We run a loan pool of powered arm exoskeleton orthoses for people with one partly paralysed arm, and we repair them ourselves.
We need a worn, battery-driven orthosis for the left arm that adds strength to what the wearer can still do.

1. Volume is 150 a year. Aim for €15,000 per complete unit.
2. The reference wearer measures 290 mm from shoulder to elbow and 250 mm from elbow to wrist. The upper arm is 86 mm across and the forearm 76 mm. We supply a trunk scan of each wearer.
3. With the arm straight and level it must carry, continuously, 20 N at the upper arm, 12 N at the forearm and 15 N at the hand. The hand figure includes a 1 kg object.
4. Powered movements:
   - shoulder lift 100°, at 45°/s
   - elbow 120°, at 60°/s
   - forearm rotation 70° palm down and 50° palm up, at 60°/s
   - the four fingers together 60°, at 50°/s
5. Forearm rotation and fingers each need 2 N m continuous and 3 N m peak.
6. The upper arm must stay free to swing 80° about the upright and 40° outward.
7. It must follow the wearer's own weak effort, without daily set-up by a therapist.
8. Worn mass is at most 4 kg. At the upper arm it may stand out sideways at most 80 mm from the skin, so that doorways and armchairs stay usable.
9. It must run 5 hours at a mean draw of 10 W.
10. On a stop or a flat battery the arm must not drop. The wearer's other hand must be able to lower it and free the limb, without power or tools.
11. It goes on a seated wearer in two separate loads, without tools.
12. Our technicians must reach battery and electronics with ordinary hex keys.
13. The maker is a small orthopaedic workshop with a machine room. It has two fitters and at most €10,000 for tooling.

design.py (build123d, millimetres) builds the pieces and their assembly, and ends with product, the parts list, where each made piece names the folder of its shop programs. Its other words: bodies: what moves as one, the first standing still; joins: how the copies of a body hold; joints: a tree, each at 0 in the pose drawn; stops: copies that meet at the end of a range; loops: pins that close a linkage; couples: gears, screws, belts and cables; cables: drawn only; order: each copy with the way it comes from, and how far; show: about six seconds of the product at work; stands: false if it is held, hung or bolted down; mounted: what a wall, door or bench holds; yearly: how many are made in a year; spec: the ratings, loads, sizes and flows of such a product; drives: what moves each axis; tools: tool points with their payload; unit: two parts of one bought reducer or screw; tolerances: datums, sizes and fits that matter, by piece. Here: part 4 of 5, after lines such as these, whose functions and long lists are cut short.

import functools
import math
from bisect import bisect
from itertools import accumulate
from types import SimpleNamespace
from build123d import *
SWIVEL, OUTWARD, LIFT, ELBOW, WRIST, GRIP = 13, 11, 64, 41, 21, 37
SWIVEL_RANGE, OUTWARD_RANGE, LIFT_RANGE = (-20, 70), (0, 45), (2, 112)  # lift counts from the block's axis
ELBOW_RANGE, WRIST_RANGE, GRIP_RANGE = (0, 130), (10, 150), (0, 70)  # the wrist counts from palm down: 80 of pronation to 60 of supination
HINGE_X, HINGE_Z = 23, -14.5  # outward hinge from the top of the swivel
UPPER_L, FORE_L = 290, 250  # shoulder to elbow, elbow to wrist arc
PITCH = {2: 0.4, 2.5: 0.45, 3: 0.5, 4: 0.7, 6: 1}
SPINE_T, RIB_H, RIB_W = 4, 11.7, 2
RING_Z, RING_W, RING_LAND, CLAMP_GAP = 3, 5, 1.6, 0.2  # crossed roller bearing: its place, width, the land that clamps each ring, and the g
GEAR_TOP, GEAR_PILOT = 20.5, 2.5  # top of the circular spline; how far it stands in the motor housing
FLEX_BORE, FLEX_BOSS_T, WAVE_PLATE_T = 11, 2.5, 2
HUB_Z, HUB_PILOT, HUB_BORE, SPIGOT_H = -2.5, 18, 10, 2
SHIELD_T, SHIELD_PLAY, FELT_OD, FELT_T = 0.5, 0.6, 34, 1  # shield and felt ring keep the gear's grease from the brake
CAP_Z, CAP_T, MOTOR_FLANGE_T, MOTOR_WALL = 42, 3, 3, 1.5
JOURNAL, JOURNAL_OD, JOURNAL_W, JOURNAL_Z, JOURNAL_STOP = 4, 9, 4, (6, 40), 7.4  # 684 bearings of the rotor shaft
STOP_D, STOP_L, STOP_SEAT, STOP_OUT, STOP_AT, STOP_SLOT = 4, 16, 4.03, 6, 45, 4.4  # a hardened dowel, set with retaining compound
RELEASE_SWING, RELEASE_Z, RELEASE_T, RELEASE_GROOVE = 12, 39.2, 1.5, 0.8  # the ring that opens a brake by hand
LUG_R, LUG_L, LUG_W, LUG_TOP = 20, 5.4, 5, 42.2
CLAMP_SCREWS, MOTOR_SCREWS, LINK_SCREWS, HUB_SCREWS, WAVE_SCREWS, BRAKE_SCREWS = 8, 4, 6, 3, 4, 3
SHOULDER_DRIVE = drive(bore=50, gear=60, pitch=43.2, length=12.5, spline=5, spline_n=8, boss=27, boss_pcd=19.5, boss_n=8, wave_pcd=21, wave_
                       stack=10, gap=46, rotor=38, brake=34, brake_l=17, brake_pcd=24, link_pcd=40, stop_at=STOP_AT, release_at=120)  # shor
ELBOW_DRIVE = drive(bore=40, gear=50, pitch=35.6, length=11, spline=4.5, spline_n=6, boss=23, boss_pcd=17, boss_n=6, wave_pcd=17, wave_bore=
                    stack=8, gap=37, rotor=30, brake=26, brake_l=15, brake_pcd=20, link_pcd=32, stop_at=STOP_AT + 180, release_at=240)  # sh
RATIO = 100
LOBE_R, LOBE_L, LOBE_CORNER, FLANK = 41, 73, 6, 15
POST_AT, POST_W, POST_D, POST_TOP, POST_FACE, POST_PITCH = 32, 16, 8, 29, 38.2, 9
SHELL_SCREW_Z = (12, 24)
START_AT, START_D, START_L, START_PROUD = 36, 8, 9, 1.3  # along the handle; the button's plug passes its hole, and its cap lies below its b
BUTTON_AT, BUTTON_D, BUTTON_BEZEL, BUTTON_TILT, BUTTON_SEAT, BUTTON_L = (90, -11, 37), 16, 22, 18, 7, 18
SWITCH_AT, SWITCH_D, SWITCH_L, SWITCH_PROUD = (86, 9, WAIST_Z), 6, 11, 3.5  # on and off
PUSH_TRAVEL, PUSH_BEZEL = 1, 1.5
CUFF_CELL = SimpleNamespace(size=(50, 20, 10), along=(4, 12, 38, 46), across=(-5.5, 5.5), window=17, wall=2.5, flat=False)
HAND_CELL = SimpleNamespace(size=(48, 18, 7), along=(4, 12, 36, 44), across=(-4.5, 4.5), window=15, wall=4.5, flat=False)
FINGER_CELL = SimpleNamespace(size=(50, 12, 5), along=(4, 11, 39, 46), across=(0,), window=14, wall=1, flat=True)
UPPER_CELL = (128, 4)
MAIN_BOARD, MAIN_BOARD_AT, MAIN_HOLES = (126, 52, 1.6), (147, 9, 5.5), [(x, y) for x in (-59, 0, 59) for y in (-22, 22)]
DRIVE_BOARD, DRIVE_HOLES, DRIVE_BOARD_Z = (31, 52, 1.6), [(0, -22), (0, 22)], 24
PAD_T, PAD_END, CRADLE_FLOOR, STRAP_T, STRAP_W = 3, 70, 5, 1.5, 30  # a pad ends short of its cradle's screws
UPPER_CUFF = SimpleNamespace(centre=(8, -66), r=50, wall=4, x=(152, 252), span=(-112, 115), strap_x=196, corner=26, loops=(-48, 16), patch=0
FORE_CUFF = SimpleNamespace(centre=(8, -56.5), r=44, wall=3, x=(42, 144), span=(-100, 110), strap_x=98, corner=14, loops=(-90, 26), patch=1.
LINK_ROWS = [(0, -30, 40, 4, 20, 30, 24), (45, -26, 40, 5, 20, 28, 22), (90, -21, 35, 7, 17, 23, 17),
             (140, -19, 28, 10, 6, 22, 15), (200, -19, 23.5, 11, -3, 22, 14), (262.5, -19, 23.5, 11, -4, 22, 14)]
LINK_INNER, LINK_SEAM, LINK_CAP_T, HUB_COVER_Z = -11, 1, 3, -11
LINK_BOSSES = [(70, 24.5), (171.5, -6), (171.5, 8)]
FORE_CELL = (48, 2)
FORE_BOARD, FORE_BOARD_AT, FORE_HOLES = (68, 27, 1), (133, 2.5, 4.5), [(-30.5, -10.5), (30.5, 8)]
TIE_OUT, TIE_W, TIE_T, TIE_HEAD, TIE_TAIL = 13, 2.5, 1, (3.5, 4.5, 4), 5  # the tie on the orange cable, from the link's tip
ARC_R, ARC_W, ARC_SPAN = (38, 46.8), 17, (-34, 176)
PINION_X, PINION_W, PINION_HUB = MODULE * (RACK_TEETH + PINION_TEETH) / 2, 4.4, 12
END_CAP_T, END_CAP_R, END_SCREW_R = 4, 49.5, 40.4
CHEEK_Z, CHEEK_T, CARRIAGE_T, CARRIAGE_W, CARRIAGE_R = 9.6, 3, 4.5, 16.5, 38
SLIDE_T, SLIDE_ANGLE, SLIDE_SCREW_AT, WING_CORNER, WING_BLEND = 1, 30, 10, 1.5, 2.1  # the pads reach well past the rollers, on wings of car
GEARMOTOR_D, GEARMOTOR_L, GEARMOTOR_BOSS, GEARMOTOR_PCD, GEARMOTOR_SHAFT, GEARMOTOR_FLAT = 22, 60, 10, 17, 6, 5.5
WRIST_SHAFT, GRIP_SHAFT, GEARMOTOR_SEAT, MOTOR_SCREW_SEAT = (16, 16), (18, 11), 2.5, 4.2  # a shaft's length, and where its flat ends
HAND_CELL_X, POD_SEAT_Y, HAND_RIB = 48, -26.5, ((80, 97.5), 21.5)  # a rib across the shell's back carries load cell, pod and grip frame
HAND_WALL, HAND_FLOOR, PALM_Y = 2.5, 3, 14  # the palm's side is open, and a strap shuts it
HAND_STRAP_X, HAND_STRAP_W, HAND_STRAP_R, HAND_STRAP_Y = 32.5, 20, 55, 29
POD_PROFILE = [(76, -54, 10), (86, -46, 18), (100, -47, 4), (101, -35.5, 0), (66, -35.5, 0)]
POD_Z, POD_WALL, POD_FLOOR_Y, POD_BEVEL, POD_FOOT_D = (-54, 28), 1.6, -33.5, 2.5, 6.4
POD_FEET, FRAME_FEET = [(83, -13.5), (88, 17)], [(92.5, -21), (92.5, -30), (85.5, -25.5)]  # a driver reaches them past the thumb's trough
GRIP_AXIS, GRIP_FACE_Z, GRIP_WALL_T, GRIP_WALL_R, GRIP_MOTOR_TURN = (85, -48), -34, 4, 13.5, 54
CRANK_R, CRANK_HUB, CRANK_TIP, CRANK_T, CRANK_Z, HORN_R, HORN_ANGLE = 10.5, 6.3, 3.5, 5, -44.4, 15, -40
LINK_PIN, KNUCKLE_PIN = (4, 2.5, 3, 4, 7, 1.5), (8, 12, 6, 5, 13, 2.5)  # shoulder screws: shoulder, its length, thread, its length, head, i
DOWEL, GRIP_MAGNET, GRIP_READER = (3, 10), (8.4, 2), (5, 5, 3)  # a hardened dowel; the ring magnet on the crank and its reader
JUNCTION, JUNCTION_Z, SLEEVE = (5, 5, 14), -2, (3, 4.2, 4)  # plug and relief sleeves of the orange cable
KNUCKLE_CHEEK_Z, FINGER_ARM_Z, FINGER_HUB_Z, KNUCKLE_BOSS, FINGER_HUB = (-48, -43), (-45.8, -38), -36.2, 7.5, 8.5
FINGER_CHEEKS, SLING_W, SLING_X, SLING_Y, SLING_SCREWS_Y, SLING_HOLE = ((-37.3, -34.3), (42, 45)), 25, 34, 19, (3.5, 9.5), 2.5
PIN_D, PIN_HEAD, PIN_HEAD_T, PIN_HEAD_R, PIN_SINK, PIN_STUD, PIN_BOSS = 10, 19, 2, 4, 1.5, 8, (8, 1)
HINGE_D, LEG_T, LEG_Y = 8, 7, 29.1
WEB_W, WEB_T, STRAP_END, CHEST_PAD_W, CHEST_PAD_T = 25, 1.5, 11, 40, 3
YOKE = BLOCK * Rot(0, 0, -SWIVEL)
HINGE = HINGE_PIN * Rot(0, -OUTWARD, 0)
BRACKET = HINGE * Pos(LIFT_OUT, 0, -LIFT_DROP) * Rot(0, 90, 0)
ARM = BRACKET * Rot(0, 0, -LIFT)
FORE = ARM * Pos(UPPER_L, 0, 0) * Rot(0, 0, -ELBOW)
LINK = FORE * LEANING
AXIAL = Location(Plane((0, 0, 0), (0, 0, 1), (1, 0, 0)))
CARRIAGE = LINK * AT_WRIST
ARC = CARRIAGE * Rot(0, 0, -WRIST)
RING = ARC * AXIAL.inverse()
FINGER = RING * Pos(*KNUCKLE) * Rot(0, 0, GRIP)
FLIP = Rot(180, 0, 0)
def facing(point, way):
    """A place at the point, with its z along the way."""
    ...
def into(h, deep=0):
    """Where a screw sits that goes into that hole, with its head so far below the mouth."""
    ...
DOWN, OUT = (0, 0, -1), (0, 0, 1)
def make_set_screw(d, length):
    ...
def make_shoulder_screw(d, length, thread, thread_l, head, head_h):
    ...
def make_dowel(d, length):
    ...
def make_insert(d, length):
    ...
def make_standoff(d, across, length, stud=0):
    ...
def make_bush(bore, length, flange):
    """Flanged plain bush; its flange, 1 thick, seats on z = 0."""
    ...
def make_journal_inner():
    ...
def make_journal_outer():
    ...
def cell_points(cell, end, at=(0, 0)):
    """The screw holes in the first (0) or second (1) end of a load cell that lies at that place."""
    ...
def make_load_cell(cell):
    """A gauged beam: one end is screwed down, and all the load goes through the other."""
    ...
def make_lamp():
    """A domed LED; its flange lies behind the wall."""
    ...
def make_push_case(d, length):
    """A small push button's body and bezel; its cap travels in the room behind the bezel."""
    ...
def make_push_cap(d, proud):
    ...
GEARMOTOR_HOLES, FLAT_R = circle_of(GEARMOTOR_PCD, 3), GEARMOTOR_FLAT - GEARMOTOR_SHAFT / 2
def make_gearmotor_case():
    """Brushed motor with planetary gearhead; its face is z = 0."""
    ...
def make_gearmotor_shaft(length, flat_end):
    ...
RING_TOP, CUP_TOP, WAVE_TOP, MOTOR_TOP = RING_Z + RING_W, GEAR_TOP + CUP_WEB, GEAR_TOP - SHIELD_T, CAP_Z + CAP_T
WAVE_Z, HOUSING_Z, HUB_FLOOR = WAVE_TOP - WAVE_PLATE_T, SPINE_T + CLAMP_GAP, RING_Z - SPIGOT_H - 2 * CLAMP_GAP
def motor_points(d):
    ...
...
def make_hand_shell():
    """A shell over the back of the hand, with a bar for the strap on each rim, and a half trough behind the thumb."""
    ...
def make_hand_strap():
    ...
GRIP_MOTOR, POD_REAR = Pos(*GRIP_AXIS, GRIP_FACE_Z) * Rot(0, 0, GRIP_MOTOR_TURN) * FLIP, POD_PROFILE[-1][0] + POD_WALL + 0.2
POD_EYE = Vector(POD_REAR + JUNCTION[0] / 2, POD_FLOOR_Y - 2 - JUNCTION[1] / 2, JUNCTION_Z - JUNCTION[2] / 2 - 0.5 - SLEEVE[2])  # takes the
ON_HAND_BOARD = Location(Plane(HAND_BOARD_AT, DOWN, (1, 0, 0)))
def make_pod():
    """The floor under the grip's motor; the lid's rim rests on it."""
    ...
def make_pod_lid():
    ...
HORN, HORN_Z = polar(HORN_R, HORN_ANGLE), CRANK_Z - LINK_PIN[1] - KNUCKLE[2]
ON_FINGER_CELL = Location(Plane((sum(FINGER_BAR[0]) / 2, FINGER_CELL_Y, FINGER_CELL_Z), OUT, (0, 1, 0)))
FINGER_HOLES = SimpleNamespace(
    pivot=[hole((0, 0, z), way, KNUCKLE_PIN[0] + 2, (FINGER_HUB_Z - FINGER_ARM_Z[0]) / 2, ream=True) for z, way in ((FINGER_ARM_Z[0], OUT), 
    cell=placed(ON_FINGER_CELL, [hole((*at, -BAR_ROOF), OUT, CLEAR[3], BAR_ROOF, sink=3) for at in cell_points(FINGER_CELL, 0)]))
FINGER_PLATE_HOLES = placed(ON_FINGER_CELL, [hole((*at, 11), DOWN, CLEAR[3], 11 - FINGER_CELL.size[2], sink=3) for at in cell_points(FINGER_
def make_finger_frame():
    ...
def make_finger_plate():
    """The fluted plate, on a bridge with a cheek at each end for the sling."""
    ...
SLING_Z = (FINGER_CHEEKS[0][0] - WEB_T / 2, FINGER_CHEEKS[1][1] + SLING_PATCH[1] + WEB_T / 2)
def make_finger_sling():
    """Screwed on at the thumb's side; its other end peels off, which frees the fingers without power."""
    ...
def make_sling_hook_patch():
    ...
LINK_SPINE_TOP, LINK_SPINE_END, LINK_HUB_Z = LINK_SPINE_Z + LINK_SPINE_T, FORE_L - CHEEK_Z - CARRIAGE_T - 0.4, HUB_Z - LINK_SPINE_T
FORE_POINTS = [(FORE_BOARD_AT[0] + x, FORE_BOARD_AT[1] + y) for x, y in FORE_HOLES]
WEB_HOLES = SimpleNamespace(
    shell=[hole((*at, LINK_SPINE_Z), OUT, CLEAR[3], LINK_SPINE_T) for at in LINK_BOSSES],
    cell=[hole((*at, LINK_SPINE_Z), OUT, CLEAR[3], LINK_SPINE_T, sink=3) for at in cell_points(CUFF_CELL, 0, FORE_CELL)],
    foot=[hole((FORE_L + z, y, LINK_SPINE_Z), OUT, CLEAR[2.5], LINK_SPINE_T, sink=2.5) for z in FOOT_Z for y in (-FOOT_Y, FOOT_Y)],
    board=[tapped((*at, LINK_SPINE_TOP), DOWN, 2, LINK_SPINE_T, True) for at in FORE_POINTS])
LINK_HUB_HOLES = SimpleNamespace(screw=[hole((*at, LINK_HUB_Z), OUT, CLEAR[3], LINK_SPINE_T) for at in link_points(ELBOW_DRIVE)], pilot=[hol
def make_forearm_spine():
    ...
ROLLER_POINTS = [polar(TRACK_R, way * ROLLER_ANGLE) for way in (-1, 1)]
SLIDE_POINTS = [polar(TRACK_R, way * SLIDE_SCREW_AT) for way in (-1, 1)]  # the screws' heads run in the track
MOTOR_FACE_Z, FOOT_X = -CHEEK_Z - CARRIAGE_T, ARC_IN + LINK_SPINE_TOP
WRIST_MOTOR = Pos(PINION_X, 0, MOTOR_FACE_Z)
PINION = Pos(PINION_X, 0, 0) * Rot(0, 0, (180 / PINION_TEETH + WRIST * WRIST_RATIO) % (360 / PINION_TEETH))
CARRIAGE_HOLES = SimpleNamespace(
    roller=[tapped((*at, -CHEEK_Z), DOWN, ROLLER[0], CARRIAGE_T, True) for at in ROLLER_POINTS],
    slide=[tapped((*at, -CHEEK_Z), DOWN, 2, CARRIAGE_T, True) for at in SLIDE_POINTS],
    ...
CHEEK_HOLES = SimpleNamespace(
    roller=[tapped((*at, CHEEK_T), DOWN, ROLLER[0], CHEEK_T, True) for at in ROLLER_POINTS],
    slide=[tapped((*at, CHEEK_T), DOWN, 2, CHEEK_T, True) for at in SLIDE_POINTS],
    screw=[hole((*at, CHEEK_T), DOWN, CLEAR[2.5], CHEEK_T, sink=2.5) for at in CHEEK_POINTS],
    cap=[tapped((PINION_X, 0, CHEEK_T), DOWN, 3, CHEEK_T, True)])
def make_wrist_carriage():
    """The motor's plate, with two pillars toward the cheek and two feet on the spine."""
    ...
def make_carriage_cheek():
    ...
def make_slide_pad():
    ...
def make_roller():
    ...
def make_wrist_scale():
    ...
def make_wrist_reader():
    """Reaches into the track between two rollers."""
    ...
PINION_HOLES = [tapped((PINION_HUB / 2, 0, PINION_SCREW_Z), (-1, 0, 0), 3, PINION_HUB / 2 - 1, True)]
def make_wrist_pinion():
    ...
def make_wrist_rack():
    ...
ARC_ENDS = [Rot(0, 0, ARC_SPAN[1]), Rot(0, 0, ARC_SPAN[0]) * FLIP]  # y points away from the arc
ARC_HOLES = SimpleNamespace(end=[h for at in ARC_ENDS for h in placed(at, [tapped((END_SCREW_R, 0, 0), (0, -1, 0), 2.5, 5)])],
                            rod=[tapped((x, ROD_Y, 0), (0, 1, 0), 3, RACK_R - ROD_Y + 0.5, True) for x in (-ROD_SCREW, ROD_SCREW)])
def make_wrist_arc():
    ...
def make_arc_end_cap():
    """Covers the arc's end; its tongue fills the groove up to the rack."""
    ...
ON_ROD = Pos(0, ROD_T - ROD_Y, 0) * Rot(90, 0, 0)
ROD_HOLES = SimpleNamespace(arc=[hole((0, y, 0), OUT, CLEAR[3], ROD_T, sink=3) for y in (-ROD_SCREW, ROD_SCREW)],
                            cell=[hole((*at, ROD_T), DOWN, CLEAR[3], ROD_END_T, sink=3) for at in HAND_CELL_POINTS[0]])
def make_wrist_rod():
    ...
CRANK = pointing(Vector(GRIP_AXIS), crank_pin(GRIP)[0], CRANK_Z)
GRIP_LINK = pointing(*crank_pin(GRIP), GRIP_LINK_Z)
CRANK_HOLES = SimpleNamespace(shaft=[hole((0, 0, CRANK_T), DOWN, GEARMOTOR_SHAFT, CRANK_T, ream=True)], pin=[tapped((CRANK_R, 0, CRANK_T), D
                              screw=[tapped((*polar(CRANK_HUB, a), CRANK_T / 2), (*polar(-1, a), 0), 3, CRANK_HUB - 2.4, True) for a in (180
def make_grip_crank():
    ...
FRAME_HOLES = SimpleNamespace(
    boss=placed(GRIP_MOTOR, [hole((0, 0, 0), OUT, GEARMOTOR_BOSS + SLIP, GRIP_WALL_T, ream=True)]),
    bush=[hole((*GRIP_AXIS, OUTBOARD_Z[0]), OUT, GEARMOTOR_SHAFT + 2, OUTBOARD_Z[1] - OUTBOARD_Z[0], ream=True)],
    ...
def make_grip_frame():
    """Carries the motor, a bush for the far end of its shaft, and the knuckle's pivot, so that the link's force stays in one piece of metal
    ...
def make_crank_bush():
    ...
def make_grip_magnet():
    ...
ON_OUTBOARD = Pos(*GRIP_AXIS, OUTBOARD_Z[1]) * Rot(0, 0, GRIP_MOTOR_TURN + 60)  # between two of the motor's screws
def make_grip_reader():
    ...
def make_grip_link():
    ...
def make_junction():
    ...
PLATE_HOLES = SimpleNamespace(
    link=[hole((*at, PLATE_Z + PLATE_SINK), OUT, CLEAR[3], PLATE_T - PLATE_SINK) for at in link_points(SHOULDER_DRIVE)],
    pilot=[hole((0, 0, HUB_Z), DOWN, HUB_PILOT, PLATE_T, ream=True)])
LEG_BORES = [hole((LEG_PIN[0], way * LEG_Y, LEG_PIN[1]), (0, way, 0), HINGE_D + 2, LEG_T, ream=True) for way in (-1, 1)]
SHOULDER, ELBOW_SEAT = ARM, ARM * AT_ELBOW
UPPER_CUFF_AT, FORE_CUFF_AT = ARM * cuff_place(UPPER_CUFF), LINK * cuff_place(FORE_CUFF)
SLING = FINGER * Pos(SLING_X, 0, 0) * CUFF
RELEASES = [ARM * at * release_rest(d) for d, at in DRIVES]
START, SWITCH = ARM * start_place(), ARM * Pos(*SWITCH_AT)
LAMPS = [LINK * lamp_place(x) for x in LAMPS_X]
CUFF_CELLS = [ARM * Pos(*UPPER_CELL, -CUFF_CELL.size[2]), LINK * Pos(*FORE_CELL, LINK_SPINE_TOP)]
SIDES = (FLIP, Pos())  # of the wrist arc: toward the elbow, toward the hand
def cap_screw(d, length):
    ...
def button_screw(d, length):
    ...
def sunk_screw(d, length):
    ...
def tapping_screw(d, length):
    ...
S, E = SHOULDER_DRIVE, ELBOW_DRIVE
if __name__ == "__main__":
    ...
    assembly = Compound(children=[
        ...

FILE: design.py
        *[BRACKET * into(h) * make_bush(HINGE_D, 7.5, 15) for h in LEG_BORES],  # Hinge bush
        *[BRACKET * into(h) * cap_screw(3, 14) for h in PLATE_HOLES.link],  # Bracket screw

        ARM * make_upper_spine(),  # Upper spine-1
        *[ARM * Pos(at.X, at.Y, -STOP_OUT) * make_dowel(STOP_D, STOP_L) for at in STOP_PINS],  # Stop pin
        *[ARM * into(h) * sunk_screw(3, 10) for h in SPINE_HOLES.clamp],  # Clamp screw
        *[ARM * into(h, -2) * cap_screw(2, 5) for h in SPINE_HOLES.reader],  # Reader screw
        *[ARM * at * make_rotor_shaft() for _, at in DRIVES],  # Rotor shaft
        *[ARM * at * Pos(0, 0, GEAR_TOP + SHIELD_T) * make_felt_ring() for _, at in DRIVES],  # Felt ring
        *[ARM * at * Pos(0, 0, z) * make_journal_inner() for _, at in DRIVES for z in JOURNAL_Z],  # Rotor bearing inner ring
        *[ARM * at * Pos(0, 0, z) * make_journal_outer() for _, at in DRIVES for z in JOURNAL_Z],  # Rotor bearing outer ring
        SHOULDER * make_outer_ring(S),  # Shoulder bearing outer ring-1
        BRACKET * make_inner_ring(S),  # Shoulder bearing inner ring-1
        SHOULDER * make_shoulder_gear_housing(),  # Shoulder gear housing-1
        BRACKET * make_shoulder_output_flange(),  # Shoulder output flange-1
        BRACKET * make_shoulder_output_hub(),  # Shoulder output hub-1
        *[BRACKET * Pos(*at, HUB_Z) * FLIP * sunk_screw(3, 10) for at in hub_points(S)],  # Shoulder hub screw
        BRACKET * make_encoder_ring(S),  # Shoulder encoder ring-1
        SHOULDER * make_encoder_reader(S),  # Shoulder encoder reader-1
        BRACKET * make_flexspline(S),  # Shoulder flexspline-1
        *[BRACKET * Pos(*at, S.flex_z + FLEX_BOSS_T) * cap_screw(3, 8) for at in boss_points(S)],  # Shoulder flexspline screw
        SHOULDER * make_circular_spline(S),  # Shoulder circular spline-1
        SHOULDER * Pos(0, 0, GEAR_TOP) * make_shoulder_grease_shield(),  # Shoulder grease shield-1
        *[SHOULDER * Pos(*at, GEAR_TOP + SHIELD_T) * button_screw(3, 10) for at in spline_points(S)],  # Shoulder spline screw
        SHOULDER * make_wave_generator(S),  # Shoulder wave generator-1
        *[SHOULDER * Pos(*at, WAVE_Z) * FLIP * button_screw(3, 6) for at in wave_points(S)],  # Shoulder wave screw
        SHOULDER * make_shoulder_rotor_cup(),  # Shoulder rotor cup-1
        SHOULDER * make_magnet_ring(S),  # Shoulder rotor-1
        SHOULDER * make_stator(S),  # Shoulder stator-1
        SHOULDER * make_shoulder_motor_housing(),  # Shoulder motor housing-1
        *[SHOULDER * Pos(*at, S.joint_z + MOTOR_FLANGE_T) * cap_screw(3, 8) for at in motor_points(S)],  # Shoulder motor screw
        SHOULDER * make_brake_body(S),  # Shoulder brake-1
        RELEASES[0] * make_release_ring(S),  # Shoulder brake release-1
        SHOULDER * make_brake_hub(),  # Shoulder brake hub-1
        *[SHOULDER * Pos(*at, MOTOR_TOP) * sunk_screw(2.5, 8) for at in brake_points(S)],  # Shoulder brake screw
        ELBOW_SEAT * make_outer_ring(E),  # Elbow bearing outer ring-1
        FORE * make_inner_ring(E),  # Elbow bearing inner ring-1
        ELBOW_SEAT * make_elbow_gear_housing(),  # Elbow gear housing-1
        FORE * make_elbow_output_flange(),  # Elbow output flange-1
        FORE * make_elbow_output_hub(),  # Elbow output hub-1
        *[FORE * Pos(*at, HUB_Z) * FLIP * sunk_screw(3, 10) for at in hub_points(E)],  # Elbow hub screw
        FORE * make_encoder_ring(E),  # Elbow encoder ring-1
        ELBOW_SEAT * make_encoder_reader(E),  # Elbow encoder reader-1
        FORE * make_flexspline(E),  # Elbow flexspline-1
        *[FORE * Pos(*at, E.flex_z + FLEX_BOSS_T) * cap_screw(3, 8) for at in boss_points(E)],  # Elbow flexspline screw
        ELBOW_SEAT * make_circular_spline(E),  # Elbow circular spline-1
        ELBOW_SEAT * Pos(0, 0, GEAR_TOP) * make_elbow_grease_shield(),  # Elbow grease shield-1
        *[ELBOW_SEAT * Pos(*at, GEAR_TOP + SHIELD_T) * button_screw(3, 10) for at in spline_points(E)],  # Elbow spline screw
        ELBOW_SEAT * make_wave_generator(E),  # Elbow wave generator-1
        *[ELBOW_SEAT * Pos(*at, WAVE_Z) * FLIP * button_screw(3, 6) for at in wave_points(E)],  # Elbow wave screw
        ELBOW_SEAT * make_elbow_rotor_cup(),  # Elbow rotor cup-1
        ELBOW_SEAT * make_magnet_ring(E),  # Elbow rotor-1
        ELBOW_SEAT * make_stator(E),  # Elbow stator-1
        ELBOW_SEAT * make_elbow_motor_housing(),  # Elbow motor housing-1
        *[ELBOW_SEAT * Pos(*at, E.joint_z + MOTOR_FLANGE_T) * cap_screw(3, 8) for at in motor_points(E)],  # Elbow motor screw
        ELBOW_SEAT * make_brake_body(E),  # Elbow brake-1
        RELEASES[1] * make_release_ring(E),  # Elbow brake release-1
        ELBOW_SEAT * make_brake_hub(),  # Elbow brake hub-1
        *[ELBOW_SEAT * Pos(*at, MOTOR_TOP) * sunk_screw(2.5, 8) for at in brake_points(E)],  # Elbow brake screw
        *[at * make_brake_lever() for at in RELEASES],  # Brake lever
        *[at * into(LEVER_SCREW) * sunk_screw(2.5, 6) for at in RELEASES],  # Lever screw

        *[ARM * at * make_shell_post() for at in POSTS],  # Shell post
        *[ARM * into(h) * sunk_screw(3, 10) for h in SPINE_HOLES.post],  # Post screw
        ARM * Pos(*MAIN_BOARD_AT) * make_main_board(),  # Main board-1
        *[ARM * into(h, -MAIN_BOARD[2]) * cap_screw(2.5, 6) for h in SPINE_HOLES.board],  # Main board screw
        *[ARM * Pos(h.at.X, h.at.Y, SPINE_T) * make_standoff(3, 5.5, DRIVE_BOARD_Z - SPINE_T) for h in SPINE_HOLES.standoff],  # Drive standoff
        *[ARM * into(h) * sunk_screw(3, 10) for h in SPINE_HOLES.standoff],  # Standoff screw
        *[ARM * at * make_drive_board() for at in DRIVE_BOARDS],  # Drive board
        *[ARM * at * Pos(*p, DRIVE_BOARD[2]) * button_screw(3, 6) for at in DRIVE_BOARDS for p in DRIVE_HOLES],  # Drive board screw
        *[at * make_load_cell(CUFF_CELL) for at in CUFF_CELLS],  # Cuff load cell
        *[ARM * into(h) * sunk_screw(3, 10) for h in SPINE_HOLES.cell],  # Upper cell screw
        ARM * make_handle(),  # Handle-1
        *[ARM * into(h, SPINE_T) * make_insert(4, 6) for h in SPINE_HOLES.handle],  # Handle insert
        *[ARM * into(h) * sunk_screw(4, 10) for h in SPINE_HOLES.handle],  # Handle screw
        START * make_push_case(START_D, START_L),  # Start button-1
        START * make_push_cap(START_D, START_PROUD),  # Start button cap-1
        ARM * make_inner_shell(),  # Inner shell-1
        ARM * make_outer_shell(),  # Outer shell-1
        *[ARM * at * facing((0, LOBE_R - POST_FACE, z), (0, 1, 0)) * sunk_screw(3, 10) for at in POSTS for z in SHELL_SCREW_Z],  # Shell screw
        ARM * BUTTON * make_button_case(),  # Stop button-1
        ARM * BUTTON * make_button_knob(),  # Stop knob-1
        ARM * BUTTON * make_button_nut(),  # Stop button nut-1
        SWITCH * make_push_case(SWITCH_D, SWITCH_L),  # Power switch-1
        SWITCH * make_push_cap(SWITCH_D, SWITCH_PROUD),  # Power switch cap-1
        ARM * SOCKET * make_charge_socket(),  # Charge socket-1
        ARM * make_battery_tray(),  # Battery tray-1
        ARM * BATTERY * make_battery(),  # Battery-1
        ARM * into(TRAY_SCREW, TRAY_SCREW.depth) * make_insert(3, 6),  # Tray insert-1
        ARM * into(TRAY_SCREW) * sunk_screw(3, 8),  # Tray screw-1
        UPPER_CUFF_AT * make_upper_cradle(),  # Upper cradle-1
        *[ARM * Pos(*at, -CUFF_CELL.size[2] - CRADLE_FLOOR) * FLIP * cap_screw(3, 10) for at in cell_points(CUFF_CELL, 1, UPPER_CELL)],  # Upper cradle screw
        UPPER_CUFF_AT * make_upper_pad(),  # Upper pad-1
        UPPER_CUFF_AT * Pos(0, 0, UPPER_CUFF.strap_x) * make_upper_strap(),  # Upper strap-1

        LINK * make_forearm_spine(),  # Forearm spine-1
        *[FORE * into(h) * button_screw(3, 14) for h in LINK_HUB_HOLES.screw],  # Forearm screw
        *[LINK * into(h) * sunk_screw(3, 10) for h in WEB_HOLES.cell],  # Forearm cell screw
        *[LINK * into(h) * make_standoff(2, 4, FORE_BOARD_AT[2] - LINK_SPINE_TOP, 3) for h in WEB_HOLES.board],  # Forearm standoff
        LINK * Pos(*FORE_BOARD_AT) * make_forearm_board(),  # Forearm board-1
        *[LINK * Pos(*at, FORE_BOARD_AT[2] + FORE_BOARD[2]) * cap_screw(2, 5) for at in FORE_POINTS],  # Forearm board screw
        LINK * make_link_inner_shell(),  # Link inner shell-1
        LINK * make_link_outer_shell(),  # Link outer shell-1
        *[LINK * Pos(*at, LINK_SPINE_TOP) * FLIP * make_insert(3, 4) for at in LINK_BOSSES],  # Link insert
        *[LINK * Pos(*at, LINK_INNER) * FLIP * sunk_screw(3, 10) for at in LINK_BOSSES],  # Link screw
        LINK * make_link_cap(),  # Link cap-1
        CARRIAGE * Pos(PINION_X, 0, LINK_ROWS[-1][0] + LINK_CAP_T - FORE_L) * sunk_screw(3, 6),  # Cap screw-1
        *[at * make_cable_sleeve() for at in (LINK * facing((LINK_ROWS[-1][0] + 0.1, *CABLE_EXIT), (1, 0, 0)), RING * Pos(POD_EYE))],  # Cable sleeve
        LINK * Pos(LINK_ROWS[-1][0] + TIE_OUT, *CABLE_EXIT) * AXIAL * make_cable_tie(),  # Cable tie-1
        LAMPS[0] * make_lamp(),  # Link lamp-1
        LAMPS[1] * make_lamp(),  # Mode lamp-1
        FORE_CUFF_AT * make_forearm_cradle(),  # Forearm cradle-1
        *[LINK * Pos(*at, LINK_SPINE_TOP - CRADLE_FLOOR) * FLIP * cap_screw(3, 10) for at in cell_points(CUFF_CELL, 1, FORE_CELL)],  # Forearm cradle screw
        FORE_CUFF_AT * make_forearm_pad(),  # Forearm pad-1
        FORE_CUFF_AT * make_forearm_hook_patch(),  # Forearm hook patch-1
        FORE_CUFF_AT * Pos(0, 0, FORE_CUFF.strap_x) * make_forearm_strap(),  # Forearm strap-1
        CARRIAGE * make_wrist_carriage(),  # Wrist carriage-1
        *[LINK * into(h) * sunk_screw(2.5, 8) for h in WEB_HOLES.foot],  # Foot screw
        CARRIAGE * Pos(0, 0, CHEEK_Z) * make_carriage_cheek(),  # Carriage cheek-1
        *[CARRIAGE * Pos(0, 0, CHEEK_Z) * into(h) * sunk_screw(2.5, 8) for h in CHEEK_HOLES.screw],  # Cheek screw
        *[CARRIAGE * side * Pos(0, 0, CHEEK_Z - SLIDE_T) * make_slide_pad() for side in SIDES],  # Slide pad
        *[CARRIAGE * side * Pos(*at, CHEEK_Z - SLIDE_T) * FLIP * cap_screw(2, 4) for side in SIDES for at in SLIDE_POINTS],  # Slide screw
        *[CARRIAGE * side * Pos(*at, CHEEK_Z) * FLIP * make_roller() for side in SIDES for at in ROLLER_POINTS],  # Track roller
        CARRIAGE * make_wrist_reader(),  # Wrist encoder reader-1
        CARRIAGE * WRIST_MOTOR * make_gearmotor_case(),  # Wrist gearmotor-1
        CARRIAGE * PINION * Pos(0, 0, MOTOR_FACE_Z) * make_gearmotor_shaft(*WRIST_SHAFT),  # Wrist gearmotor shaft-1
        *[CARRIAGE * into(h) * cap_screw(2, 6) for h in CARRIAGE_HOLES.motor],  # Wrist motor screw
        CARRIAGE * PINION * make_wrist_pinion(),  # Wrist pinion-1
        CARRIAGE * PINION * into(PINION_HOLES[0], PINION_HUB / 2 - FLAT_R - 3) * make_set_screw(3, 3),  # Pinion set screw-1

        ARC * make_wrist_arc(),  # Wrist arc-1
        ARC * make_wrist_rack(),  # Wrist rack-1
        ARC * make_wrist_scale(),  # Wrist encoder scale-1
        *[ARC * at * make_arc_end_cap() for at in ARC_ENDS],  # Arc end cap
        *[ARC * into(h, -END_CAP_T) * cap_screw(2.5, 8) for h in ARC_HOLES.end],  # End cap screw
        RING * ON_ROD * make_wrist_rod(),  # Wrist rod-1
        *[RING * ON_ROD * into(h) * sunk_screw(3, 10) for h in ROD_HOLES.arc],  # Rod screw
        *[RING * ON_ROD * into(h) * sunk_screw(3, 10) for h in ROD_HOLES.cell],  # Hand cell screw
        RING * Pos(HAND_CELL_X, CELL_SEAT_Y, 0) * Rot(90, 0, 0) * make_load_cell(HAND_CELL),  # Hand load cell-1
        RING * make_hand_shell(),  # Hand shell-1
        RING * Pos(HAND_STRAP_X, 0, 0) * CUFF * make_hand_strap(),  # Hand strap-1
        *[RING * facing((x, y + HAND_FLOOR, z), (0, 1, 0)) * button_screw(3, 8) for x, y, z in HAND_SEATS[:-len(POD_FEET)]],  # Hand screw
        RING * make_pod(),  # Pod-1
        *[RING * facing((x, POD_SEAT_Y + HAND_FLOOR, z), (0, 1, 0)) * tapping_screw(2.9, 9.5) for x, z in POD_FEET],  # Pod screw
        RING * make_pod_lid(),  # Pod lid-1
        *[RING * facing((POD_PROFILE[-1][0], y, z), (-1, 0, 0)) * tapping_screw(2.2, 6.5) for y, z in LID_SCREWS],  # Lid screw
        RING * Pos(POD_REAR, POD_FLOOR_Y - 2, JUNCTION_Z) * make_junction(),  # Pod connector-1
        RING * ON_HAND_BOARD * make_hand_board(),  # Hand board-1
        RING * make_grip_frame(),  # Grip frame-1
        RING * Pos(*GRIP_AXIS) * make_crank_bush(),  # Crank bush-1
        RING * into(FRAME_HOLES.stop[0], DOWEL[1]) * make_dowel(*DOWEL),  # Crank stop pin-1
        RING * ON_OUTBOARD * make_grip_reader(),  # Grip encoder reader-1
        RING * GRIP_MOTOR * make_gearmotor_case(),  # Grip gearmotor-1
        *[RING * into(h) * cap_screw(2, 6) for h in FRAME_HOLES.motor],  # Grip motor screw
        RING * CRANK * Pos(0, 0, GRIP_FACE_Z - CRANK_Z) * Rot(0, 180, 0) * make_gearmotor_shaft(*GRIP_SHAFT),  # Grip gearmotor shaft-1
        RING * CRANK * make_grip_crank(),  # Grip crank-1
        RING * CRANK * make_grip_magnet(),  # Grip encoder magnet-1
        *[RING * CRANK * into(h, CRANK_HUB - r - 3) * make_set_screw(3, 3) for h, r in zip(CRANK_HOLES.screw, (FLAT_R, GEARMOTOR_SHAFT / 2 - 0.01))],  # Crank set screw
        RING * GRIP_LINK * make_grip_link(),  # Grip link-1
        *[at * make_shoulder_screw(*LINK_PIN) for at in (RING * CRANK * Pos(CRANK_R, 0, 0) * FLIP, FINGER * Pos(*HORN, HORN_Z))],  # Link pin
        FINGER * Pos(*HORN, HORN_Z) * make_insert(3, 8),  # Horn insert-1
        RING * into(FRAME_HOLES.knuckle[0]) * make_shoulder_screw(*KNUCKLE_PIN),  # Knuckle pin-1
        *[FINGER * into(h) * make_bush(KNUCKLE_PIN[0], 5.5, 15) for h in FINGER_HOLES.pivot],  # Knuckle bush
        FINGER * make_finger_frame(),  # Finger frame-1
        FINGER * ON_FINGER_CELL * make_load_cell(FINGER_CELL),  # Finger load cell-1
        *[FINGER * into(h) * sunk_screw(3, 8) for h in FINGER_HOLES.cell],  # Finger cell screw
        FINGER * make_finger_plate(),  # Finger plate-1
        *[FINGER * into(h) * sunk_screw(3, 10) for h in FINGER_PLATE_HOLES],  # Finger plate screw
        SLING * make_finger_sling(),  # Finger sling-1
        *[FINGER * facing((SLING_X, y, SLING_Z[0] - WEB_T / 2), DOWN) * tapping_screw(2.2, 6.5) for y in SLING_SCREWS_Y],  # Sling screw
        FINGER * Pos(0, 0, FINGER_CHEEKS[1][1]) * make_sling_hook_patch(),  # Sling hook patch-1
    ])


# ---------------------------------------------------------------- product: pieces
BLACK, GREY, TAN, DARK = "#303235 plastic", "#aab1b8 plastic", "#cfa570 fabric", "#1c1c1e fabric"
ANODISED, BLACK_ANODISED, HARD_7075, ALLOY_6061 = "aluminium", "black anodised", "aluminium 7075-T6", "aluminium 6061-T6"


def made(material, finish, count=1):
    return count, {"material": material, "finish": finish}


def printed(finish=BLACK, count=1):
    return made("PA12", finish, count)


def standard(name, count=1, finish="stainless steel"):
    return count, {"bought": name, "finish": finish}


def unit(name, material, finish, grams, count=1, threads=()):
    return count, {"bought": name, "material": material, "finish": finish, "grams": grams, **({"threads": list(threads)} if threads else {})}


def thread(d, at, z0, z1, male=False):
    return {"male": male, "d": d, "pitch": PITCH.get(d, 1), "from": [*at, z0], "to": [*at, z1]}

def drive_pieces(side, d, size, motor, brake, grams):
    """grams: of the bearing, the gear set, the motor and the brake."""
    bearing, gear = f"slim crossed roller bearing {d.bore} x {d.ring} x {RING_W}, sealed", f"short strain wave gear set, size {size}, {RATIO}:1"
    motor, brake = f"frameless brushless motor {d.gear} x {d.stack}, 24 V, {motor}, with Hall sensors", f"spring-applied brake {d.brake} x {d.brake_l}, 24 V, {brake} N m, with sprung hand release"
    encoder, steel = f"absolute magnetic ring encoder {d.track} mm, 17 bit, SSI", ("alloy steel", "steel")
    pieces = {"bearing outer ring": unit(bearing, *steel, grams[0] / 2), "bearing inner ring": unit(bearing, *steel, grams[0] / 2),
              "circular spline": unit(gear, *steel, grams[1] * 0.45), "flexspline": unit(gear, *steel, grams[1] * 0.25), "wave generator": unit(gear, *steel, grams[1] * 0.3),
              "stator": unit(motor, "electrical steel and copper", "copper", grams[2] * 0.75), "rotor": unit(motor, "steel and NdFeB", "nickel", grams[2] * 0.25),
              "brake": unit(brake, "steel", "blackened steel", grams[3] - 5, threads=[thread(2.5, at, CAP_Z, CAP_Z - 6) for at in brake_points(d)]), "brake hub": unit(brake, *steel, 5),
              "brake release": unit(brake, *steel, 2.5, threads=[thread(2.5, (LUG_R, 0), LUG_TOP, RELEASE_Z)]),
              "encoder ring": unit(encoder, "stainless steel and ferrite", "dark grey plastic", 4), "encoder reader": unit(encoder, "PBT", "black plastic", 2),
              **{name: made(HARD_7075, ANODISED) for name in ("gear housing", "output flange", "output hub", "rotor cup", "motor housing")}, "grease shield": made("stainless steel 304", "stainless steel"),
              "hub screw": standard("ISO10642 M3x10", HUB_SCREWS), "flexspline screw": standard("ISO4762 M3x8 12.9", d.boss_n, "blackened steel"), "spline screw": standard("ISO7380 M3x10", d.spline_n, "blackened steel"),
              "wave screw": standard("ISO7380 M3x6", WAVE_SCREWS, "blackened steel"), "motor screw": standard("ISO4762 M3x8", MOTOR_SCREWS), "brake screw": standard("ISO10642 M2.5x8", BRAKE_SCREWS)}
    return {f"{side} {name}": piece for name, piece in pieces.items()}


def gearmotor(side, rating, grams):
    name = f"brushed DC motor with planetary gearhead {GEARMOTOR_D} mm, 18 V, {rating}, with suppression capacitors"
    return {f"{side} gearmotor": unit(name, "steel", "steel", grams - 5, threads=[thread(2, at, 0, -4.5) for at in GEARMOTOR_HOLES]), f"{side} gearmotor shaft": unit(name, "steel", "steel", 5)}


def lined(name, grams, count=1):
    return unit(name, "mild steel strip with sintered bronze and PTFE lining", "tin-plated steel", grams, count)


def bush(bore, length, flange, grams):
    return lined(f"flanged composite bush {bore} x {bore + 2} x {length}, flange {flange}", grams, 2)


def pivot_screw(size, grams, count):
    return unit(f"low-head shoulder screw {size[0]} x {size[1]}, M{size[2]}, hardened, thread lock", "alloy steel 42CrMo4", "zinc steel", grams, count, [thread(size[2], (0, 0), 0, -size[3], True)])


def dowel(d, length, grams, count=1):
    return unit(f"hardened dowel pin {d} m6 x {length}, steel, ISO 8734", "hardened steel, 60 HRC", "ground steel", grams, count)


def load_cell(cell, kind, rating, grams, count=1):
    holes = [thread(3, at, 0, cell.size[2]) for end in (0, 1) for at in cell_points(cell, end)]
    return unit(f"{kind} load cell {' x '.join(map(str, cell.size))}, {rating}", "aluminium 2024", ANODISED, grams, count, holes)


def lamp(colour):
    return unit(f"LED 3 mm, {colour}, with leads", "PC", f"{colour} plastic", 0.3)


# Every screw in metal, the set screws and the ball plunger go in with medium thread lock
START_BUTTON, POWER_SWITCH = "momentary push button 8 mm, with white LED and leads", "latching push switch 6 mm, 30 V 0.5 A, with leads"
WRIST_ENCODER, GRIP_ENCODER = "absolute magnetic arc encoder, 14 bit, SSI", "absolute off-axis magnetic angle sensor, 3.3 V, analogue"
STOP_BUTTON, MAGNETIC_BUCKLE = "stop button 16 mm, latching, turn to release, two break contacts, 24 V 3 A", "magnetic slide buckle 25 mm"
PIECES = {
    "Torso shell": printed(GREY), "Front liner": made("foam", DARK), "Back liner": made("foam", DARK),
    **{name: made("fabric", DARK) for name in ("Chest strap", "Chest tab", "Chest pad", "Waist strap", "Waist tab", "Hand strap", "Finger sling", "Sling hook patch", "Forearm hook patch")},
    "Lacing dial": unit("sew-on lacing dial 30 mm", "acetal (POM)", "black plastic", 8), "Chest buckle": unit(MAGNETIC_BUCKLE, "PA6-GF30", "black plastic", 14),
    "Buckle plate": unit(MAGNETIC_BUCKLE, "stainless steel 304", "stainless steel", 13, 2), "Waist buckle": unit(MAGNETIC_BUCKLE, "PA6-GF30", "black plastic", 14), "D-ring": unit("D-ring 13 mm", "acetal (POM)", "black plastic", 0.5),
    "Strap insert": standard("INSERT M3x4", 4, "brass"), "Strap screw": standard("ISO7380 M3x6", 4, "blackened steel"),
    "Strap washer": unit("large washer ISO7093 M3, 9 x 0.8", "mild steel", "blackened steel", 0.35, 4), "Seat spacer": unit("aluminium round spacer M4 x 5, plain, outside 8", "aluminium", ANODISED, 0.48, 4),
    "Shoulder block": made(ALLOY_6061, "#b4bac0 paint"), "Block base": made(ALLOY_6061, "#b4bac0 paint"), "Backing plate": made("aluminium 5052-H32", ANODISED),
    "Block dowel": dowel(*DOWEL, 0.55, 2), "Block screw": standard("ISO7380 M4x25", 3), "Base screw": standard("ISO7380 M4x12"), "Swivel pin": made("stainless steel 303", "stainless steel"),
    "Ball plunger": unit("ball plunger M4 x 9, slot, steel, 4 to 9 N", "mild steel", "blackened steel", 0.7, threads=[thread(4, (0, 0), -9, 0, True)]),
    "Yoke": made(HARD_7075, BLACK_ANODISED), "Swivel bush": bush(PIN_D, 7, 18, 2.9), "Hinge pin": unit("ground pin 8 f8 x 72, stainless", "stainless steel 303", "stainless steel", 28), "Hinge set screw": standard("ISO4026 M3x3"),
    "Hinge stop pin": dowel(STOP_D, STOP_L, 1.58), "Shoulder bracket": made(HARD_7075, BLACK_ANODISED), "Hinge bush": bush(HINGE_D, 7.5, 15, 2.3),
    "Bracket screw": standard("ISO4762 M3x14", LINK_SCREWS, "blackened steel"),
    "Upper spine": made(HARD_7075, ANODISED), "Stop pin": dowel(STOP_D, STOP_L, 1.58, 2), "Clamp screw": standard("ISO10642 M3x10", 2 * CLAMP_SCREWS), "Reader screw": standard("ISO4762 M2x5", 4),
    "Rotor shaft": made("stainless steel 303", "stainless steel", 2), "Felt ring": made("felt", "white fabric", 2), "Rotor bearing inner ring": standard("BEARING 684", 4, "steel"), "Rotor bearing outer ring": standard("BEARING 684", 4, "steel"),
    **drive_pieces("Shoulder", SHOULDER_DRIVE, 17, "0.4 N m, 0.5 N m peak, 2.2 A peak", 0.4, (32, 100, 140, 85)),
    **drive_pieces("Elbow", ELBOW_DRIVE, 14, "0.18 N m, 0.3 N m peak, 2 A peak", 0.12, (27, 60, 78, 42)),
    "Brake lever": printed(count=2), "Lever screw": standard("ISO10642 M2.5x6", 2),
    "Shell post": made(ALLOY_6061, ANODISED, 4), "Post screw": standard("ISO10642 M3x10", 8), "Main board": made("FR4", "green plastic"), "Main board screw": standard("ISO4762 M2.5x6", len(MAIN_HOLES)),
    "Drive standoff": unit("brass pillar M3 x 20, tapped through", "brass", "brass", 3.4, 4, [thread(3, (0, 0), 0, DRIVE_BOARD_Z - SPINE_T)]),
    "Standoff screw": standard("ISO10642 M3x10", 4), "Drive board": made("FR4", "green plastic", 2), "Drive board screw": standard("ISO7380 M3x6", 4),
    "Cuff load cell": load_cell(CUFF_CELL, "side-mount beam", "300 N, full bridge", 19, 2), "Upper cell screw": standard("ISO10642 M3x10", 4),
    "Handle": printed(), "Handle insert": standard("INSERT M4x6", 2, "brass"), "Handle screw": standard("ISO10642 M4x10", 2),
    "Start button": unit(START_BUTTON, "PBT", "black plastic", 0.9), "Start button cap": unit(START_BUTTON, "PC", "dark grey plastic", 0.1),
    "Power switch": unit(POWER_SWITCH, "PBT", "black plastic", 0.7), "Power switch cap": unit(POWER_SWITCH, "brass", "nickel", 0.3),
    "Inner shell": printed(), "Outer shell": printed(), "Shell screw": standard("ISO10642 M3x10", 8),
    "Stop button": unit(STOP_BUTTON, "PA6", "black plastic", 7, threads=[thread(BUTTON_D, (0, 0), 0, -12, True)]), "Stop knob": unit(STOP_BUTTON, "PA6", "dark grey plastic", 2),
    "Stop button nut": unit("ring nut M16 x 1", "brass", "nickel", 1.5, threads=[thread(BUTTON_D, (0, 0), -BUTTON_SEAT, -BUTTON_SEAT - 2.5)]),
    "Charge socket": unit("flanged DC socket 3.5 x 1.3, 30 V 2 A, with leads", "PBT", "black plastic", 1), "Battery tray": printed(),
    "Tray insert": standard("INSERT M3x6", 1, "brass"), "Tray screw": standard("ISO10642 M3x8", 1, "blackened steel"),
    "Battery": unit("lithium-ion battery pack 6S1P of 18500 cells, 22.2 V 2.3 Ah, 6 A, with protection, balancer, thermistor, lead and keyed latching plug", "lithium-ion cells", "black plastic", 235),
    "Upper cradle": printed(), "Upper cradle screw": standard("ISO4762 M3x10", 4), "Upper pad": made("felt", TAN), "Upper strap": made("fabric", TAN),
    "Forearm spine": made(HARD_7075, ANODISED), "Forearm screw": standard("ISO7380 M3x14", LINK_SCREWS, "blackened steel"), "Forearm cell screw": standard("ISO10642 M3x10", 4),
    "Forearm standoff": unit("male-female hexagon standoff M2 x 10 + 3, 4 across flats, brass", "brass", "brass", 1.05, 2, [thread(2, (0, 0), 0, -3, True), thread(2, (0, 0), 10, 2)]),
    "Forearm board": made("FR4", "green plastic"), "Forearm board screw": standard("ISO4762 M2x5", 2),
    "Link inner shell": printed(), "Link outer shell": printed(), "Link insert": standard("INSERT M3x4", 3, "brass"), "Link screw": standard("ISO10642 M3x10", 3, "blackened steel"),
    "Cable tie": unit("cable tie 2.5 mm, cut short", "PA6", "orange plastic", 0.1), "Link cap": printed(), "Cable sleeve": unit("rubber cable sleeve 3 x 4.2 x 4, adhesive-lined", "rubber", "black rubber", 0.05, 2), "Cap screw": standard("ISO10642 M3x6", 1, "blackened steel"), "Link lamp": lamp("blue"), "Mode lamp": lamp("white"),
    "Forearm cradle": printed(), "Forearm cradle screw": standard("ISO4762 M3x10", 4), "Forearm pad": made("felt", TAN), "Forearm strap": made("fabric", TAN),
    "Wrist carriage": made(HARD_7075, BLACK_ANODISED), "Foot screw": standard("ISO10642 M2.5x8", 4), "Carriage cheek": made(HARD_7075, BLACK_ANODISED), "Cheek screw": standard("ISO10642 M2.5x8", 2),
    "Slide pad": made("acetal (POM)", "black plastic", 2), "Slide screw": standard("ISO4762 M2x4", 4),
    "Track roller": unit("needle cam follower 6 x 4, stud M3, static rating 600 N", "bearing steel 100Cr6", "steel", 1.1, 4, [thread(3, (0, 0), 0, -CHEEK_T, True)]),
    "Wrist encoder reader": unit(WRIST_ENCODER, "PBT", "black plastic", 0.6), "Wrist encoder scale": unit(WRIST_ENCODER, "stainless steel and ferrite", "dark grey plastic", 1),
    **gearmotor("Wrist", "100:1, 0.45 N m, 0.7 N m peak, 60 rpm", 85), "Wrist motor screw": standard("ISO4762 M2x6", 3), "Wrist pinion": made("steel C45", "blackened steel"), "Pinion set screw": standard("ISO4026 M3x3"),
    "Wrist arc": made(HARD_7075, ANODISED), "Wrist rack": made("steel C45", "blackened steel"), "Arc end cap": printed(count=2), "End cap screw": standard("ISO4762 M2.5x8", 2, "blackened steel"),
    "Wrist rod": made(HARD_7075, ANODISED), "Rod screw": standard("ISO10642 M3x10", 2), "Hand cell screw": standard("ISO10642 M3x10", 4),
    "Hand load cell": load_cell(HAND_CELL, "two-axis", "torque 6 N m and side force 300 N, two full bridges", 13), "Hand shell": printed(), "Hand screw": standard("ISO7380 M3x8", 7),
    "Pod": printed(), "Pod screw": standard("TAPPING 2.9x9.5", 2), "Pod lid": printed(), "Lid screw": standard("TAPPING 2.2x6.5", 2, "blackened steel"),
    "Pod connector": unit("keyed wire-to-wire connector, 9 poles, 2 A", "PA6", "white plastic", 0.6), "Hand board": made("FR4", "green plastic"),
    "Grip frame": made(HARD_7075, BLACK_ANODISED), "Crank bush": lined("composite bush 6 x 8 x 4", 0.65), "Crank stop pin": dowel(*DOWEL, 0.55),
    "Grip encoder reader": unit(GRIP_ENCODER, "PBT", "black plastic", 0.2), "Grip encoder magnet": unit(GRIP_ENCODER, "NdFeB", "nickel", 0.4),
    **gearmotor("Grip", "370:1, 1.5 N m, 2.2 N m peak, 16 rpm", 95), "Grip motor screw": standard("ISO4762 M2x6", 3), "Grip crank": made(HARD_7075, ANODISED), "Crank set screw": standard("ISO4026 M3x3", 2),
    "Grip link": made("stainless steel 304", "stainless steel"), "Link pin": pivot_screw(LINK_PIN, 0.9, 2), "Horn insert": standard("INSERT M3x8", 1, "brass"),
    "Knuckle pin": pivot_screw(KNUCKLE_PIN, 7.5, 1), "Knuckle bush": bush(KNUCKLE_PIN[0], 5.5, 15, 1.9),
    "Finger frame": printed(), "Finger load cell": load_cell(FINGER_CELL, "beam", "100 N, full bridge", 7), "Finger cell screw": standard("ISO10642 M3x8", 2, "blackened steel"), "Finger plate": printed(),
    "Finger plate screw": standard("ISO10642 M3x10", 2), "Sling screw": standard("TAPPING 2.2x6.5", 2, "blackened steel")}


def copies(*names):
    """All copies of those pieces; a name that ends in its number is that one copy."""
    return [copy for name in names for copy in ([f"{name}-{k + 1}" for k in range(PIECES[name][0])] if name in PIECES else [name])]


def of(side, *names):
    return [f"{side} {name}" for name in names]


# ---------------------------------------------------------------- product: bodies and joints
def point(frame, *at):
    return [round(v, 4) for v in (frame * Pos(*at)).position]


def way(frame, *along):
    return [round(v, 6) for v in ((frame * Pos(*along)).position - frame.position).normalized()]


def hinge(name, on, moves, frame, axis, **more):
    return {"name": name, "type": "hinge", "on": on, "moves": moves, "at": point(frame), "axis": way(frame, *axis), **more}


def from_pose(limits, pose):
    return [limit - pose for limit in limits]


DRIVE_CASE = ("bearing outer ring", "gear housing", "encoder reader", "circular spline", "grease shield", "spline screw", "stator", "motor housing", "motor screw", "brake", "brake screw")
DRIVE_ROTOR = ("wave generator", "wave screw", "rotor cup", "rotor", "brake hub")
DRIVE_OUTPUT = ("bearing inner ring", "output flange", "output hub", "hub screw", "encoder ring", "flexspline", "flexspline screw")
BODIES = {
    "harness": ["Torso shell"],
    "yoke": ["Yoke", "Swivel bush", "Hinge pin", "Hinge set screw", "Hinge stop pin"],
    "bracket": ["Shoulder bracket", "Hinge bush", "Bracket screw", "Rotor bearing outer ring-1", *of("Shoulder", *DRIVE_OUTPUT)],
    "upper arm": ["Upper spine", "Stop pin", "Clamp screw", "Reader screw", "Felt ring", "Rotor bearing outer ring-2", "Rotor bearing outer ring-4", *of("Shoulder", *DRIVE_CASE), *of("Elbow", *DRIVE_CASE), "Shell post", "Post screw",
                  "Main board", "Main board screw", "Drive standoff", "Standoff screw", "Drive board", "Drive board screw", "Cuff load cell-1", "Upper cell screw", "Handle", "Handle insert", "Handle screw", "Start button", "Power switch",
                  "Inner shell", "Outer shell", "Shell screw", "Stop button", "Stop button nut", "Charge socket", "Battery tray", "Tray insert", "Tray screw", "Battery", "Upper cradle", "Upper cradle screw", "Upper pad", "Upper strap"],
    "stop knob": ["Stop knob"],
    "start button": ["Start button cap"],
    "power switch": ["Power switch cap"],
    "shoulder release": ["Shoulder brake release", "Brake lever-1", "Lever screw-1"],
    "elbow release": ["Elbow brake release", "Brake lever-2", "Lever screw-2"],
    "shoulder rotor": ["Rotor shaft-1", "Rotor bearing inner ring-1", "Rotor bearing inner ring-2", *of("Shoulder", *DRIVE_ROTOR)],
    "elbow rotor": ["Rotor shaft-2", "Rotor bearing inner ring-3", "Rotor bearing inner ring-4", *of("Elbow", *DRIVE_ROTOR)],
    "forearm": ["Rotor bearing outer ring-3", *of("Elbow", *DRIVE_OUTPUT), *of("Forearm", "spine", "screw", "cell screw", "standoff", "board", "board screw", "cradle", "cradle screw", "pad", "hook patch", "strap"), "Cuff load cell-2",
                *of("Link", "inner shell", "outer shell", "insert", "screw", "cap", "lamp"), "Cap screw", "Cable sleeve-1", "Cable tie", "Mode lamp", "Wrist carriage", "Foot screw", "Carriage cheek", "Cheek screw", "Slide pad",
                "Slide screw", "Track roller", "Wrist encoder reader", "Wrist gearmotor", "Wrist motor screw"],
    "wrist pinion": ["Wrist gearmotor shaft", "Wrist pinion", "Pinion set screw"],
    "hand": [*of("Wrist", "arc", "rack", "encoder scale", "rod"), "Arc end cap", "End cap screw", "Rod screw", *of("Hand", "load cell", "cell screw", "shell", "strap", "screw"), "Pod", "Pod screw", "Pod lid", "Lid screw",
             "Pod connector", "Hand board", "Cable sleeve-2", *of("Grip", "frame", "encoder reader", "gearmotor", "motor screw"), "Crank bush", "Crank stop pin", "Knuckle pin"],
    "grip crank": ["Grip gearmotor shaft", "Grip crank", "Grip encoder magnet", "Crank set screw", "Link pin-1"],
    "grip link": ["Grip link"],
    "finger": [*of("Finger", "frame", "load cell", "cell screw", "plate", "plate screw", "sling"), "Sling screw", "Sling hook patch", "Knuckle bush", "Horn insert", "Link pin-2"]}
JOINTS = [
    hinge("swivel", "harness", "yoke", YOKE * Pos(0, 0, HINGE_Z), DOWN, range=from_pose(SWIVEL_RANGE, SWIVEL), holds_by="load", after={"outward": OUTWARD_RANGE[1] - OUTWARD, "elbow": 30, "lift": -45}),
    hinge("outward", "yoke", "bracket", HINGE, (0, -1, 0), range=from_pose(OUTWARD_RANGE, OUTWARD), holds_by="load", after={"lift": 30}),
    hinge("lift", "bracket", "upper arm", ARM, DOWN, range=from_pose(LIFT_RANGE, LIFT)),
    hinge("elbow", "upper arm", "forearm", FORE, DOWN, range=from_pose(ELBOW_RANGE, ELBOW)),
    hinge("wrist", "forearm", "hand", RING, (-1, 0, 0), range=from_pose(WRIST_RANGE, WRIST)),
    hinge("grip", "hand", "finger", FINGER * Pos(0, 0, sum(FINGER_ARM_Z) / 2), OUT, range=from_pose(GRIP_RANGE, GRIP)),
    hinge("shoulder rotor", "upper arm", "shoulder rotor", SHOULDER * Pos(0, 0, GEAR_TOP), OUT),
    hinge("elbow rotor", "upper arm", "elbow rotor", ELBOW_SEAT * Pos(0, 0, GEAR_TOP), DOWN),
    hinge("wrist pinion", "forearm", "wrist pinion", CARRIAGE * PINION, OUT),
    hinge("grip crank", "hand", "grip crank", RING * CRANK, OUT),
    hinge("grip link", "grip crank", "grip link", RING * GRIP_LINK, OUT),
    *(hinge(f"{side.lower()} release", "upper arm", f"{side.lower()} release", at * Pos(0, 0, RELEASE_Z + RELEASE_T / 2), OUT, range=[0, RELEASE_SWING], holds_by=copies(*of(side, "brake", "brake release")))
      for side, at in zip(("Shoulder", "Elbow"), RELEASES)),
    *({**hinge(name.lower(), "upper arm", name.lower(), at, DOWN, range=[0, PUSH_TRAVEL], holds_by=copies(name, f"{name} cap")), "type": "slide"} for name, at in (("Start button", START), ("Power switch", SWITCH))),
    hinge("stop knob", "upper arm", "stop knob", ARM * BUTTON, DOWN, range=[0, 45], holds_by=["Stop button-1", "Stop knob-1"])]


def joined(kind, *pairs):
    """Every copy of each first piece with its second, one for one where there are as many."""
    return [[a, (others := copies(second))[k % len(others)], kind] for first, second in pairs for k, a in enumerate(copies(first))]


def drive_joins(side, k):
    shaft = f"Rotor shaft-{k + 1}"
    return [*joined("press", (shaft, f"{side} rotor cup"), *((f"Rotor bearing inner ring-{2 * k + end}", shaft) for end in (1, 2))),
            *joined("glue", of(side, "stator", "motor housing"), of(side, "rotor", "rotor cup"), of(side, "encoder ring", "output hub"), (f"{side} brake hub", shaft), (f"Felt ring-{k + 1}", f"{side} grease shield"))]


JOINS = [*drive_joins("Shoulder", 0), *drive_joins("Elbow", 1),
         *joined("press", ("Strap insert", "Torso shell"), ("Handle insert", "Handle"), ("Tray insert", "Outer shell"), ("Link insert", "Link outer shell"),
                 ("Horn insert", "Finger frame")),  # the inserts are knurled, and melted in with a hot tip
         *joined("press", ("Swivel bush", "Yoke"), ("Hinge bush", "Shoulder bracket"), ("Knuckle bush", "Finger frame"), ("Crank bush", "Grip frame"), ("Crank stop pin", "Grip frame"), ("Block dowel", "Block base")),
         *joined("glue", ("Block base", "Torso shell")),  # bedded in epoxy in its pocket and its mortise, besides its screws
         *joined("glue", ("Front liner", "Torso shell"), ("Back liner", "Torso shell"), ("Battery", "Battery tray"), ("Upper pad", "Upper cradle"), ("Forearm pad", "Forearm cradle"),
                 ("Forearm hook patch", "Forearm cradle"), ("Sling hook patch", "Finger plate"), ("Hinge stop pin", "Yoke"), ("Stop pin", "Upper spine"), ("Wrist rack", "Wrist arc"), ("Pod connector", "Pod"),
                 ("Wrist encoder scale", "Wrist arc"), ("Wrist encoder reader", "Wrist carriage"), ("Grip encoder magnet", "Grip crank"), ("Grip encoder reader", "Grip frame"),
                 ("Cable sleeve-1", "Link cap"), ("Cable sleeve-2", "Pod"), ("Start button", "Handle"), ("Power switch", "Outer shell"), ("Charge socket", "Outer shell"), ("Link lamp", "Link inner shell"), ("Mode lamp", "Link inner shell")),
         # each strap is stitched round a bar or loop of its own cradle or shell, and is shut by hook and loop
         *joined("sew", ("Upper strap", "Upper cradle"), ("Forearm strap", "Forearm cradle"), ("Hand strap", "Hand shell")),
         *joined("sew", ("Chest pad", "Chest strap"), ("Lacing dial", "Chest pad"), ("D-ring", "Chest strap"), ("Chest strap", "Chest buckle"), ("Chest tab", "Chest buckle"), ("Waist strap", "Waist buckle"), ("Waist tab", "Waist buckle"))]


# ---------------------------------------------------------------- product: order of assembly
def put(names, frame=None, along=OUT, travel=25):
    names = copies(*([names] if isinstance(names, str) else names))
    return {"put": names, **({"from": way(frame, *along), "travel": travel} if frame else {})}


def threaded(name):  # webbing is laid round the wearer, and through its loops and buckles where it has any
    return {"put": copies(name), "in_place": "threaded"}


def group(name, steps, frame, along=OUT, travel=60):
    """Built aside, then put on as one."""
    return [{"group": name, "steps": steps}, put("@" + name, frame, along, travel)]


def numbered(name, first, count):
    return [f"{name}-{first + k + 1}" for k in range(count)]


def drive_order(side, k):
    """The rotor is finished in the open, with its bearings and the brake's hub; the motor housing then only slides over it."""
    n = lambda name: f"{side} {name}"
    front, rear = ([f"Rotor bearing {ring} ring-{2 * k + end}" for ring in ("inner", "outer")] for end in (1, 2))
    rotor = [put(n("rotor cup")), put(f"Rotor shaft-{k + 1}", ARM, OUT, 40), put(n("rotor"), ARM), put(n("brake hub"), ARM), put(rear, ARM),
             *group(n("shield"), [put(n("grease shield")), put(f"Felt ring-{k + 1}", ARM)], ARM, DOWN, 25), put(n("wave generator"), ARM, DOWN), put(n("wave screw"), ARM, DOWN), put(front, ARM, DOWN)]
    return [put(n("encoder reader"), ARM), put(numbered("Reader screw", 2 * k, 2), ARM),
            *group(n("output"), [put(n("output flange")), put(of(side, "bearing inner ring", "bearing outer ring"), ARM, DOWN)], ARM),
            put(n("gear housing"), ARM), put(numbered("Clamp screw", CLAMP_SCREWS * k, CLAMP_SCREWS), ARM, DOWN),
            *group(n("hub"), [put(n("output hub")), put(n("encoder ring"), ARM)], ARM, DOWN), put(n("hub screw"), ARM, DOWN),
            put(n("flexspline"), ARM), put(n("flexspline screw"), ARM), put(n("circular spline"), ARM), *group(n("rotor set"), rotor, ARM), put(n("spline screw"), ARM, OUT, 35),
            *group(n("motor"), [put(n("motor housing")), put(of(side, "brake", "brake release"), ARM, DOWN, 30), put(n("brake screw"), ARM), put(n("stator"), ARM, DOWN, 30)], ARM),
            put(n("motor screw"), ARM, OUT, 35), put(f"Brake lever-{k + 1}", ARM), put(f"Lever screw-{k + 1}", ARM)]


X, Y, BACK_X, BACK_Y = (1, 0, 0), (0, 1, 0), (-1, 0, 0), (0, -1, 0)
FINGER_ORDER = [put("Finger frame"), put("Knuckle bush-1", FINGER, DOWN, 12), put("Knuckle bush-2", FINGER, OUT, 12), put("Horn insert", FINGER, OUT, 10), put("Finger load cell", FINGER, Y), put("Finger cell screw", FINGER, BACK_Y),
                put("Finger plate", FINGER, Y, 40), put("Finger plate screw", FINGER, Y), put("Sling hook patch", FINGER), threaded("Finger sling"), put("Sling screw", FINGER, DOWN)]
GRIP_ORDER = [put("Grip frame"), put("Crank bush", RING, DOWN), put("Crank stop pin", RING), put("Grip encoder reader", RING, BACK_Y),
              *group("crank", [put("Grip crank"), put("Grip encoder magnet", RING, DOWN), put("Grip link", RING, DOWN), put("Link pin-1", RING, DOWN)], RING, X, 30),
              put(["Grip gearmotor", "Grip gearmotor shaft"], RING, OUT, 40), put("Grip motor screw", RING, DOWN), *(put(f"Crank set screw-{k + 1}", RING * CRANK * into(h), OUT, 15) for k, h in enumerate(CRANK_HOLES.screw))]
HAND_ORDER = [put("Hand shell"), put("Hand load cell", RING, BACK_Y), *group("pod", [put("Pod"), put("Cable sleeve-2", RING, OUT, 4.2), put("Pod connector", RING, BACK_Y), put("Hand board", RING, BACK_Y)], RING, BACK_Y), put("Pod screw", RING, Y, 14),
              *group("grip", GRIP_ORDER, RING, DOWN, 90), put("Hand screw", RING, Y, 14), *group("fingers", FINGER_ORDER, RING, DOWN, 20), put("Knuckle pin", RING, DOWN), put("Link pin-2", RING, OUT, 12),
              put("Pod lid", RING, BACK_Y, 35), put("Lid screw", RING, BACK_X, 10), threaded("Hand strap")]
ARC_ORDER = [put("Wrist arc"), put("Wrist rack", ARC * Rot(0, 0, sum(ARC_SPAN) / 2), X, 50), *(step for k, at in enumerate(ARC_ENDS) for step in (put(f"Arc end cap-{k + 1}", ARC * at, X), put(f"End cap screw-{k + 1}", ARC * at, Y))),
             put("Wrist encoder scale", ARC, DOWN), put("Wrist rod", RING, Y), put("Rod screw", RING, Y), put("Wrist pinion", CARRIAGE, X)]  # the pinion goes on its shaft in mesh with the rack
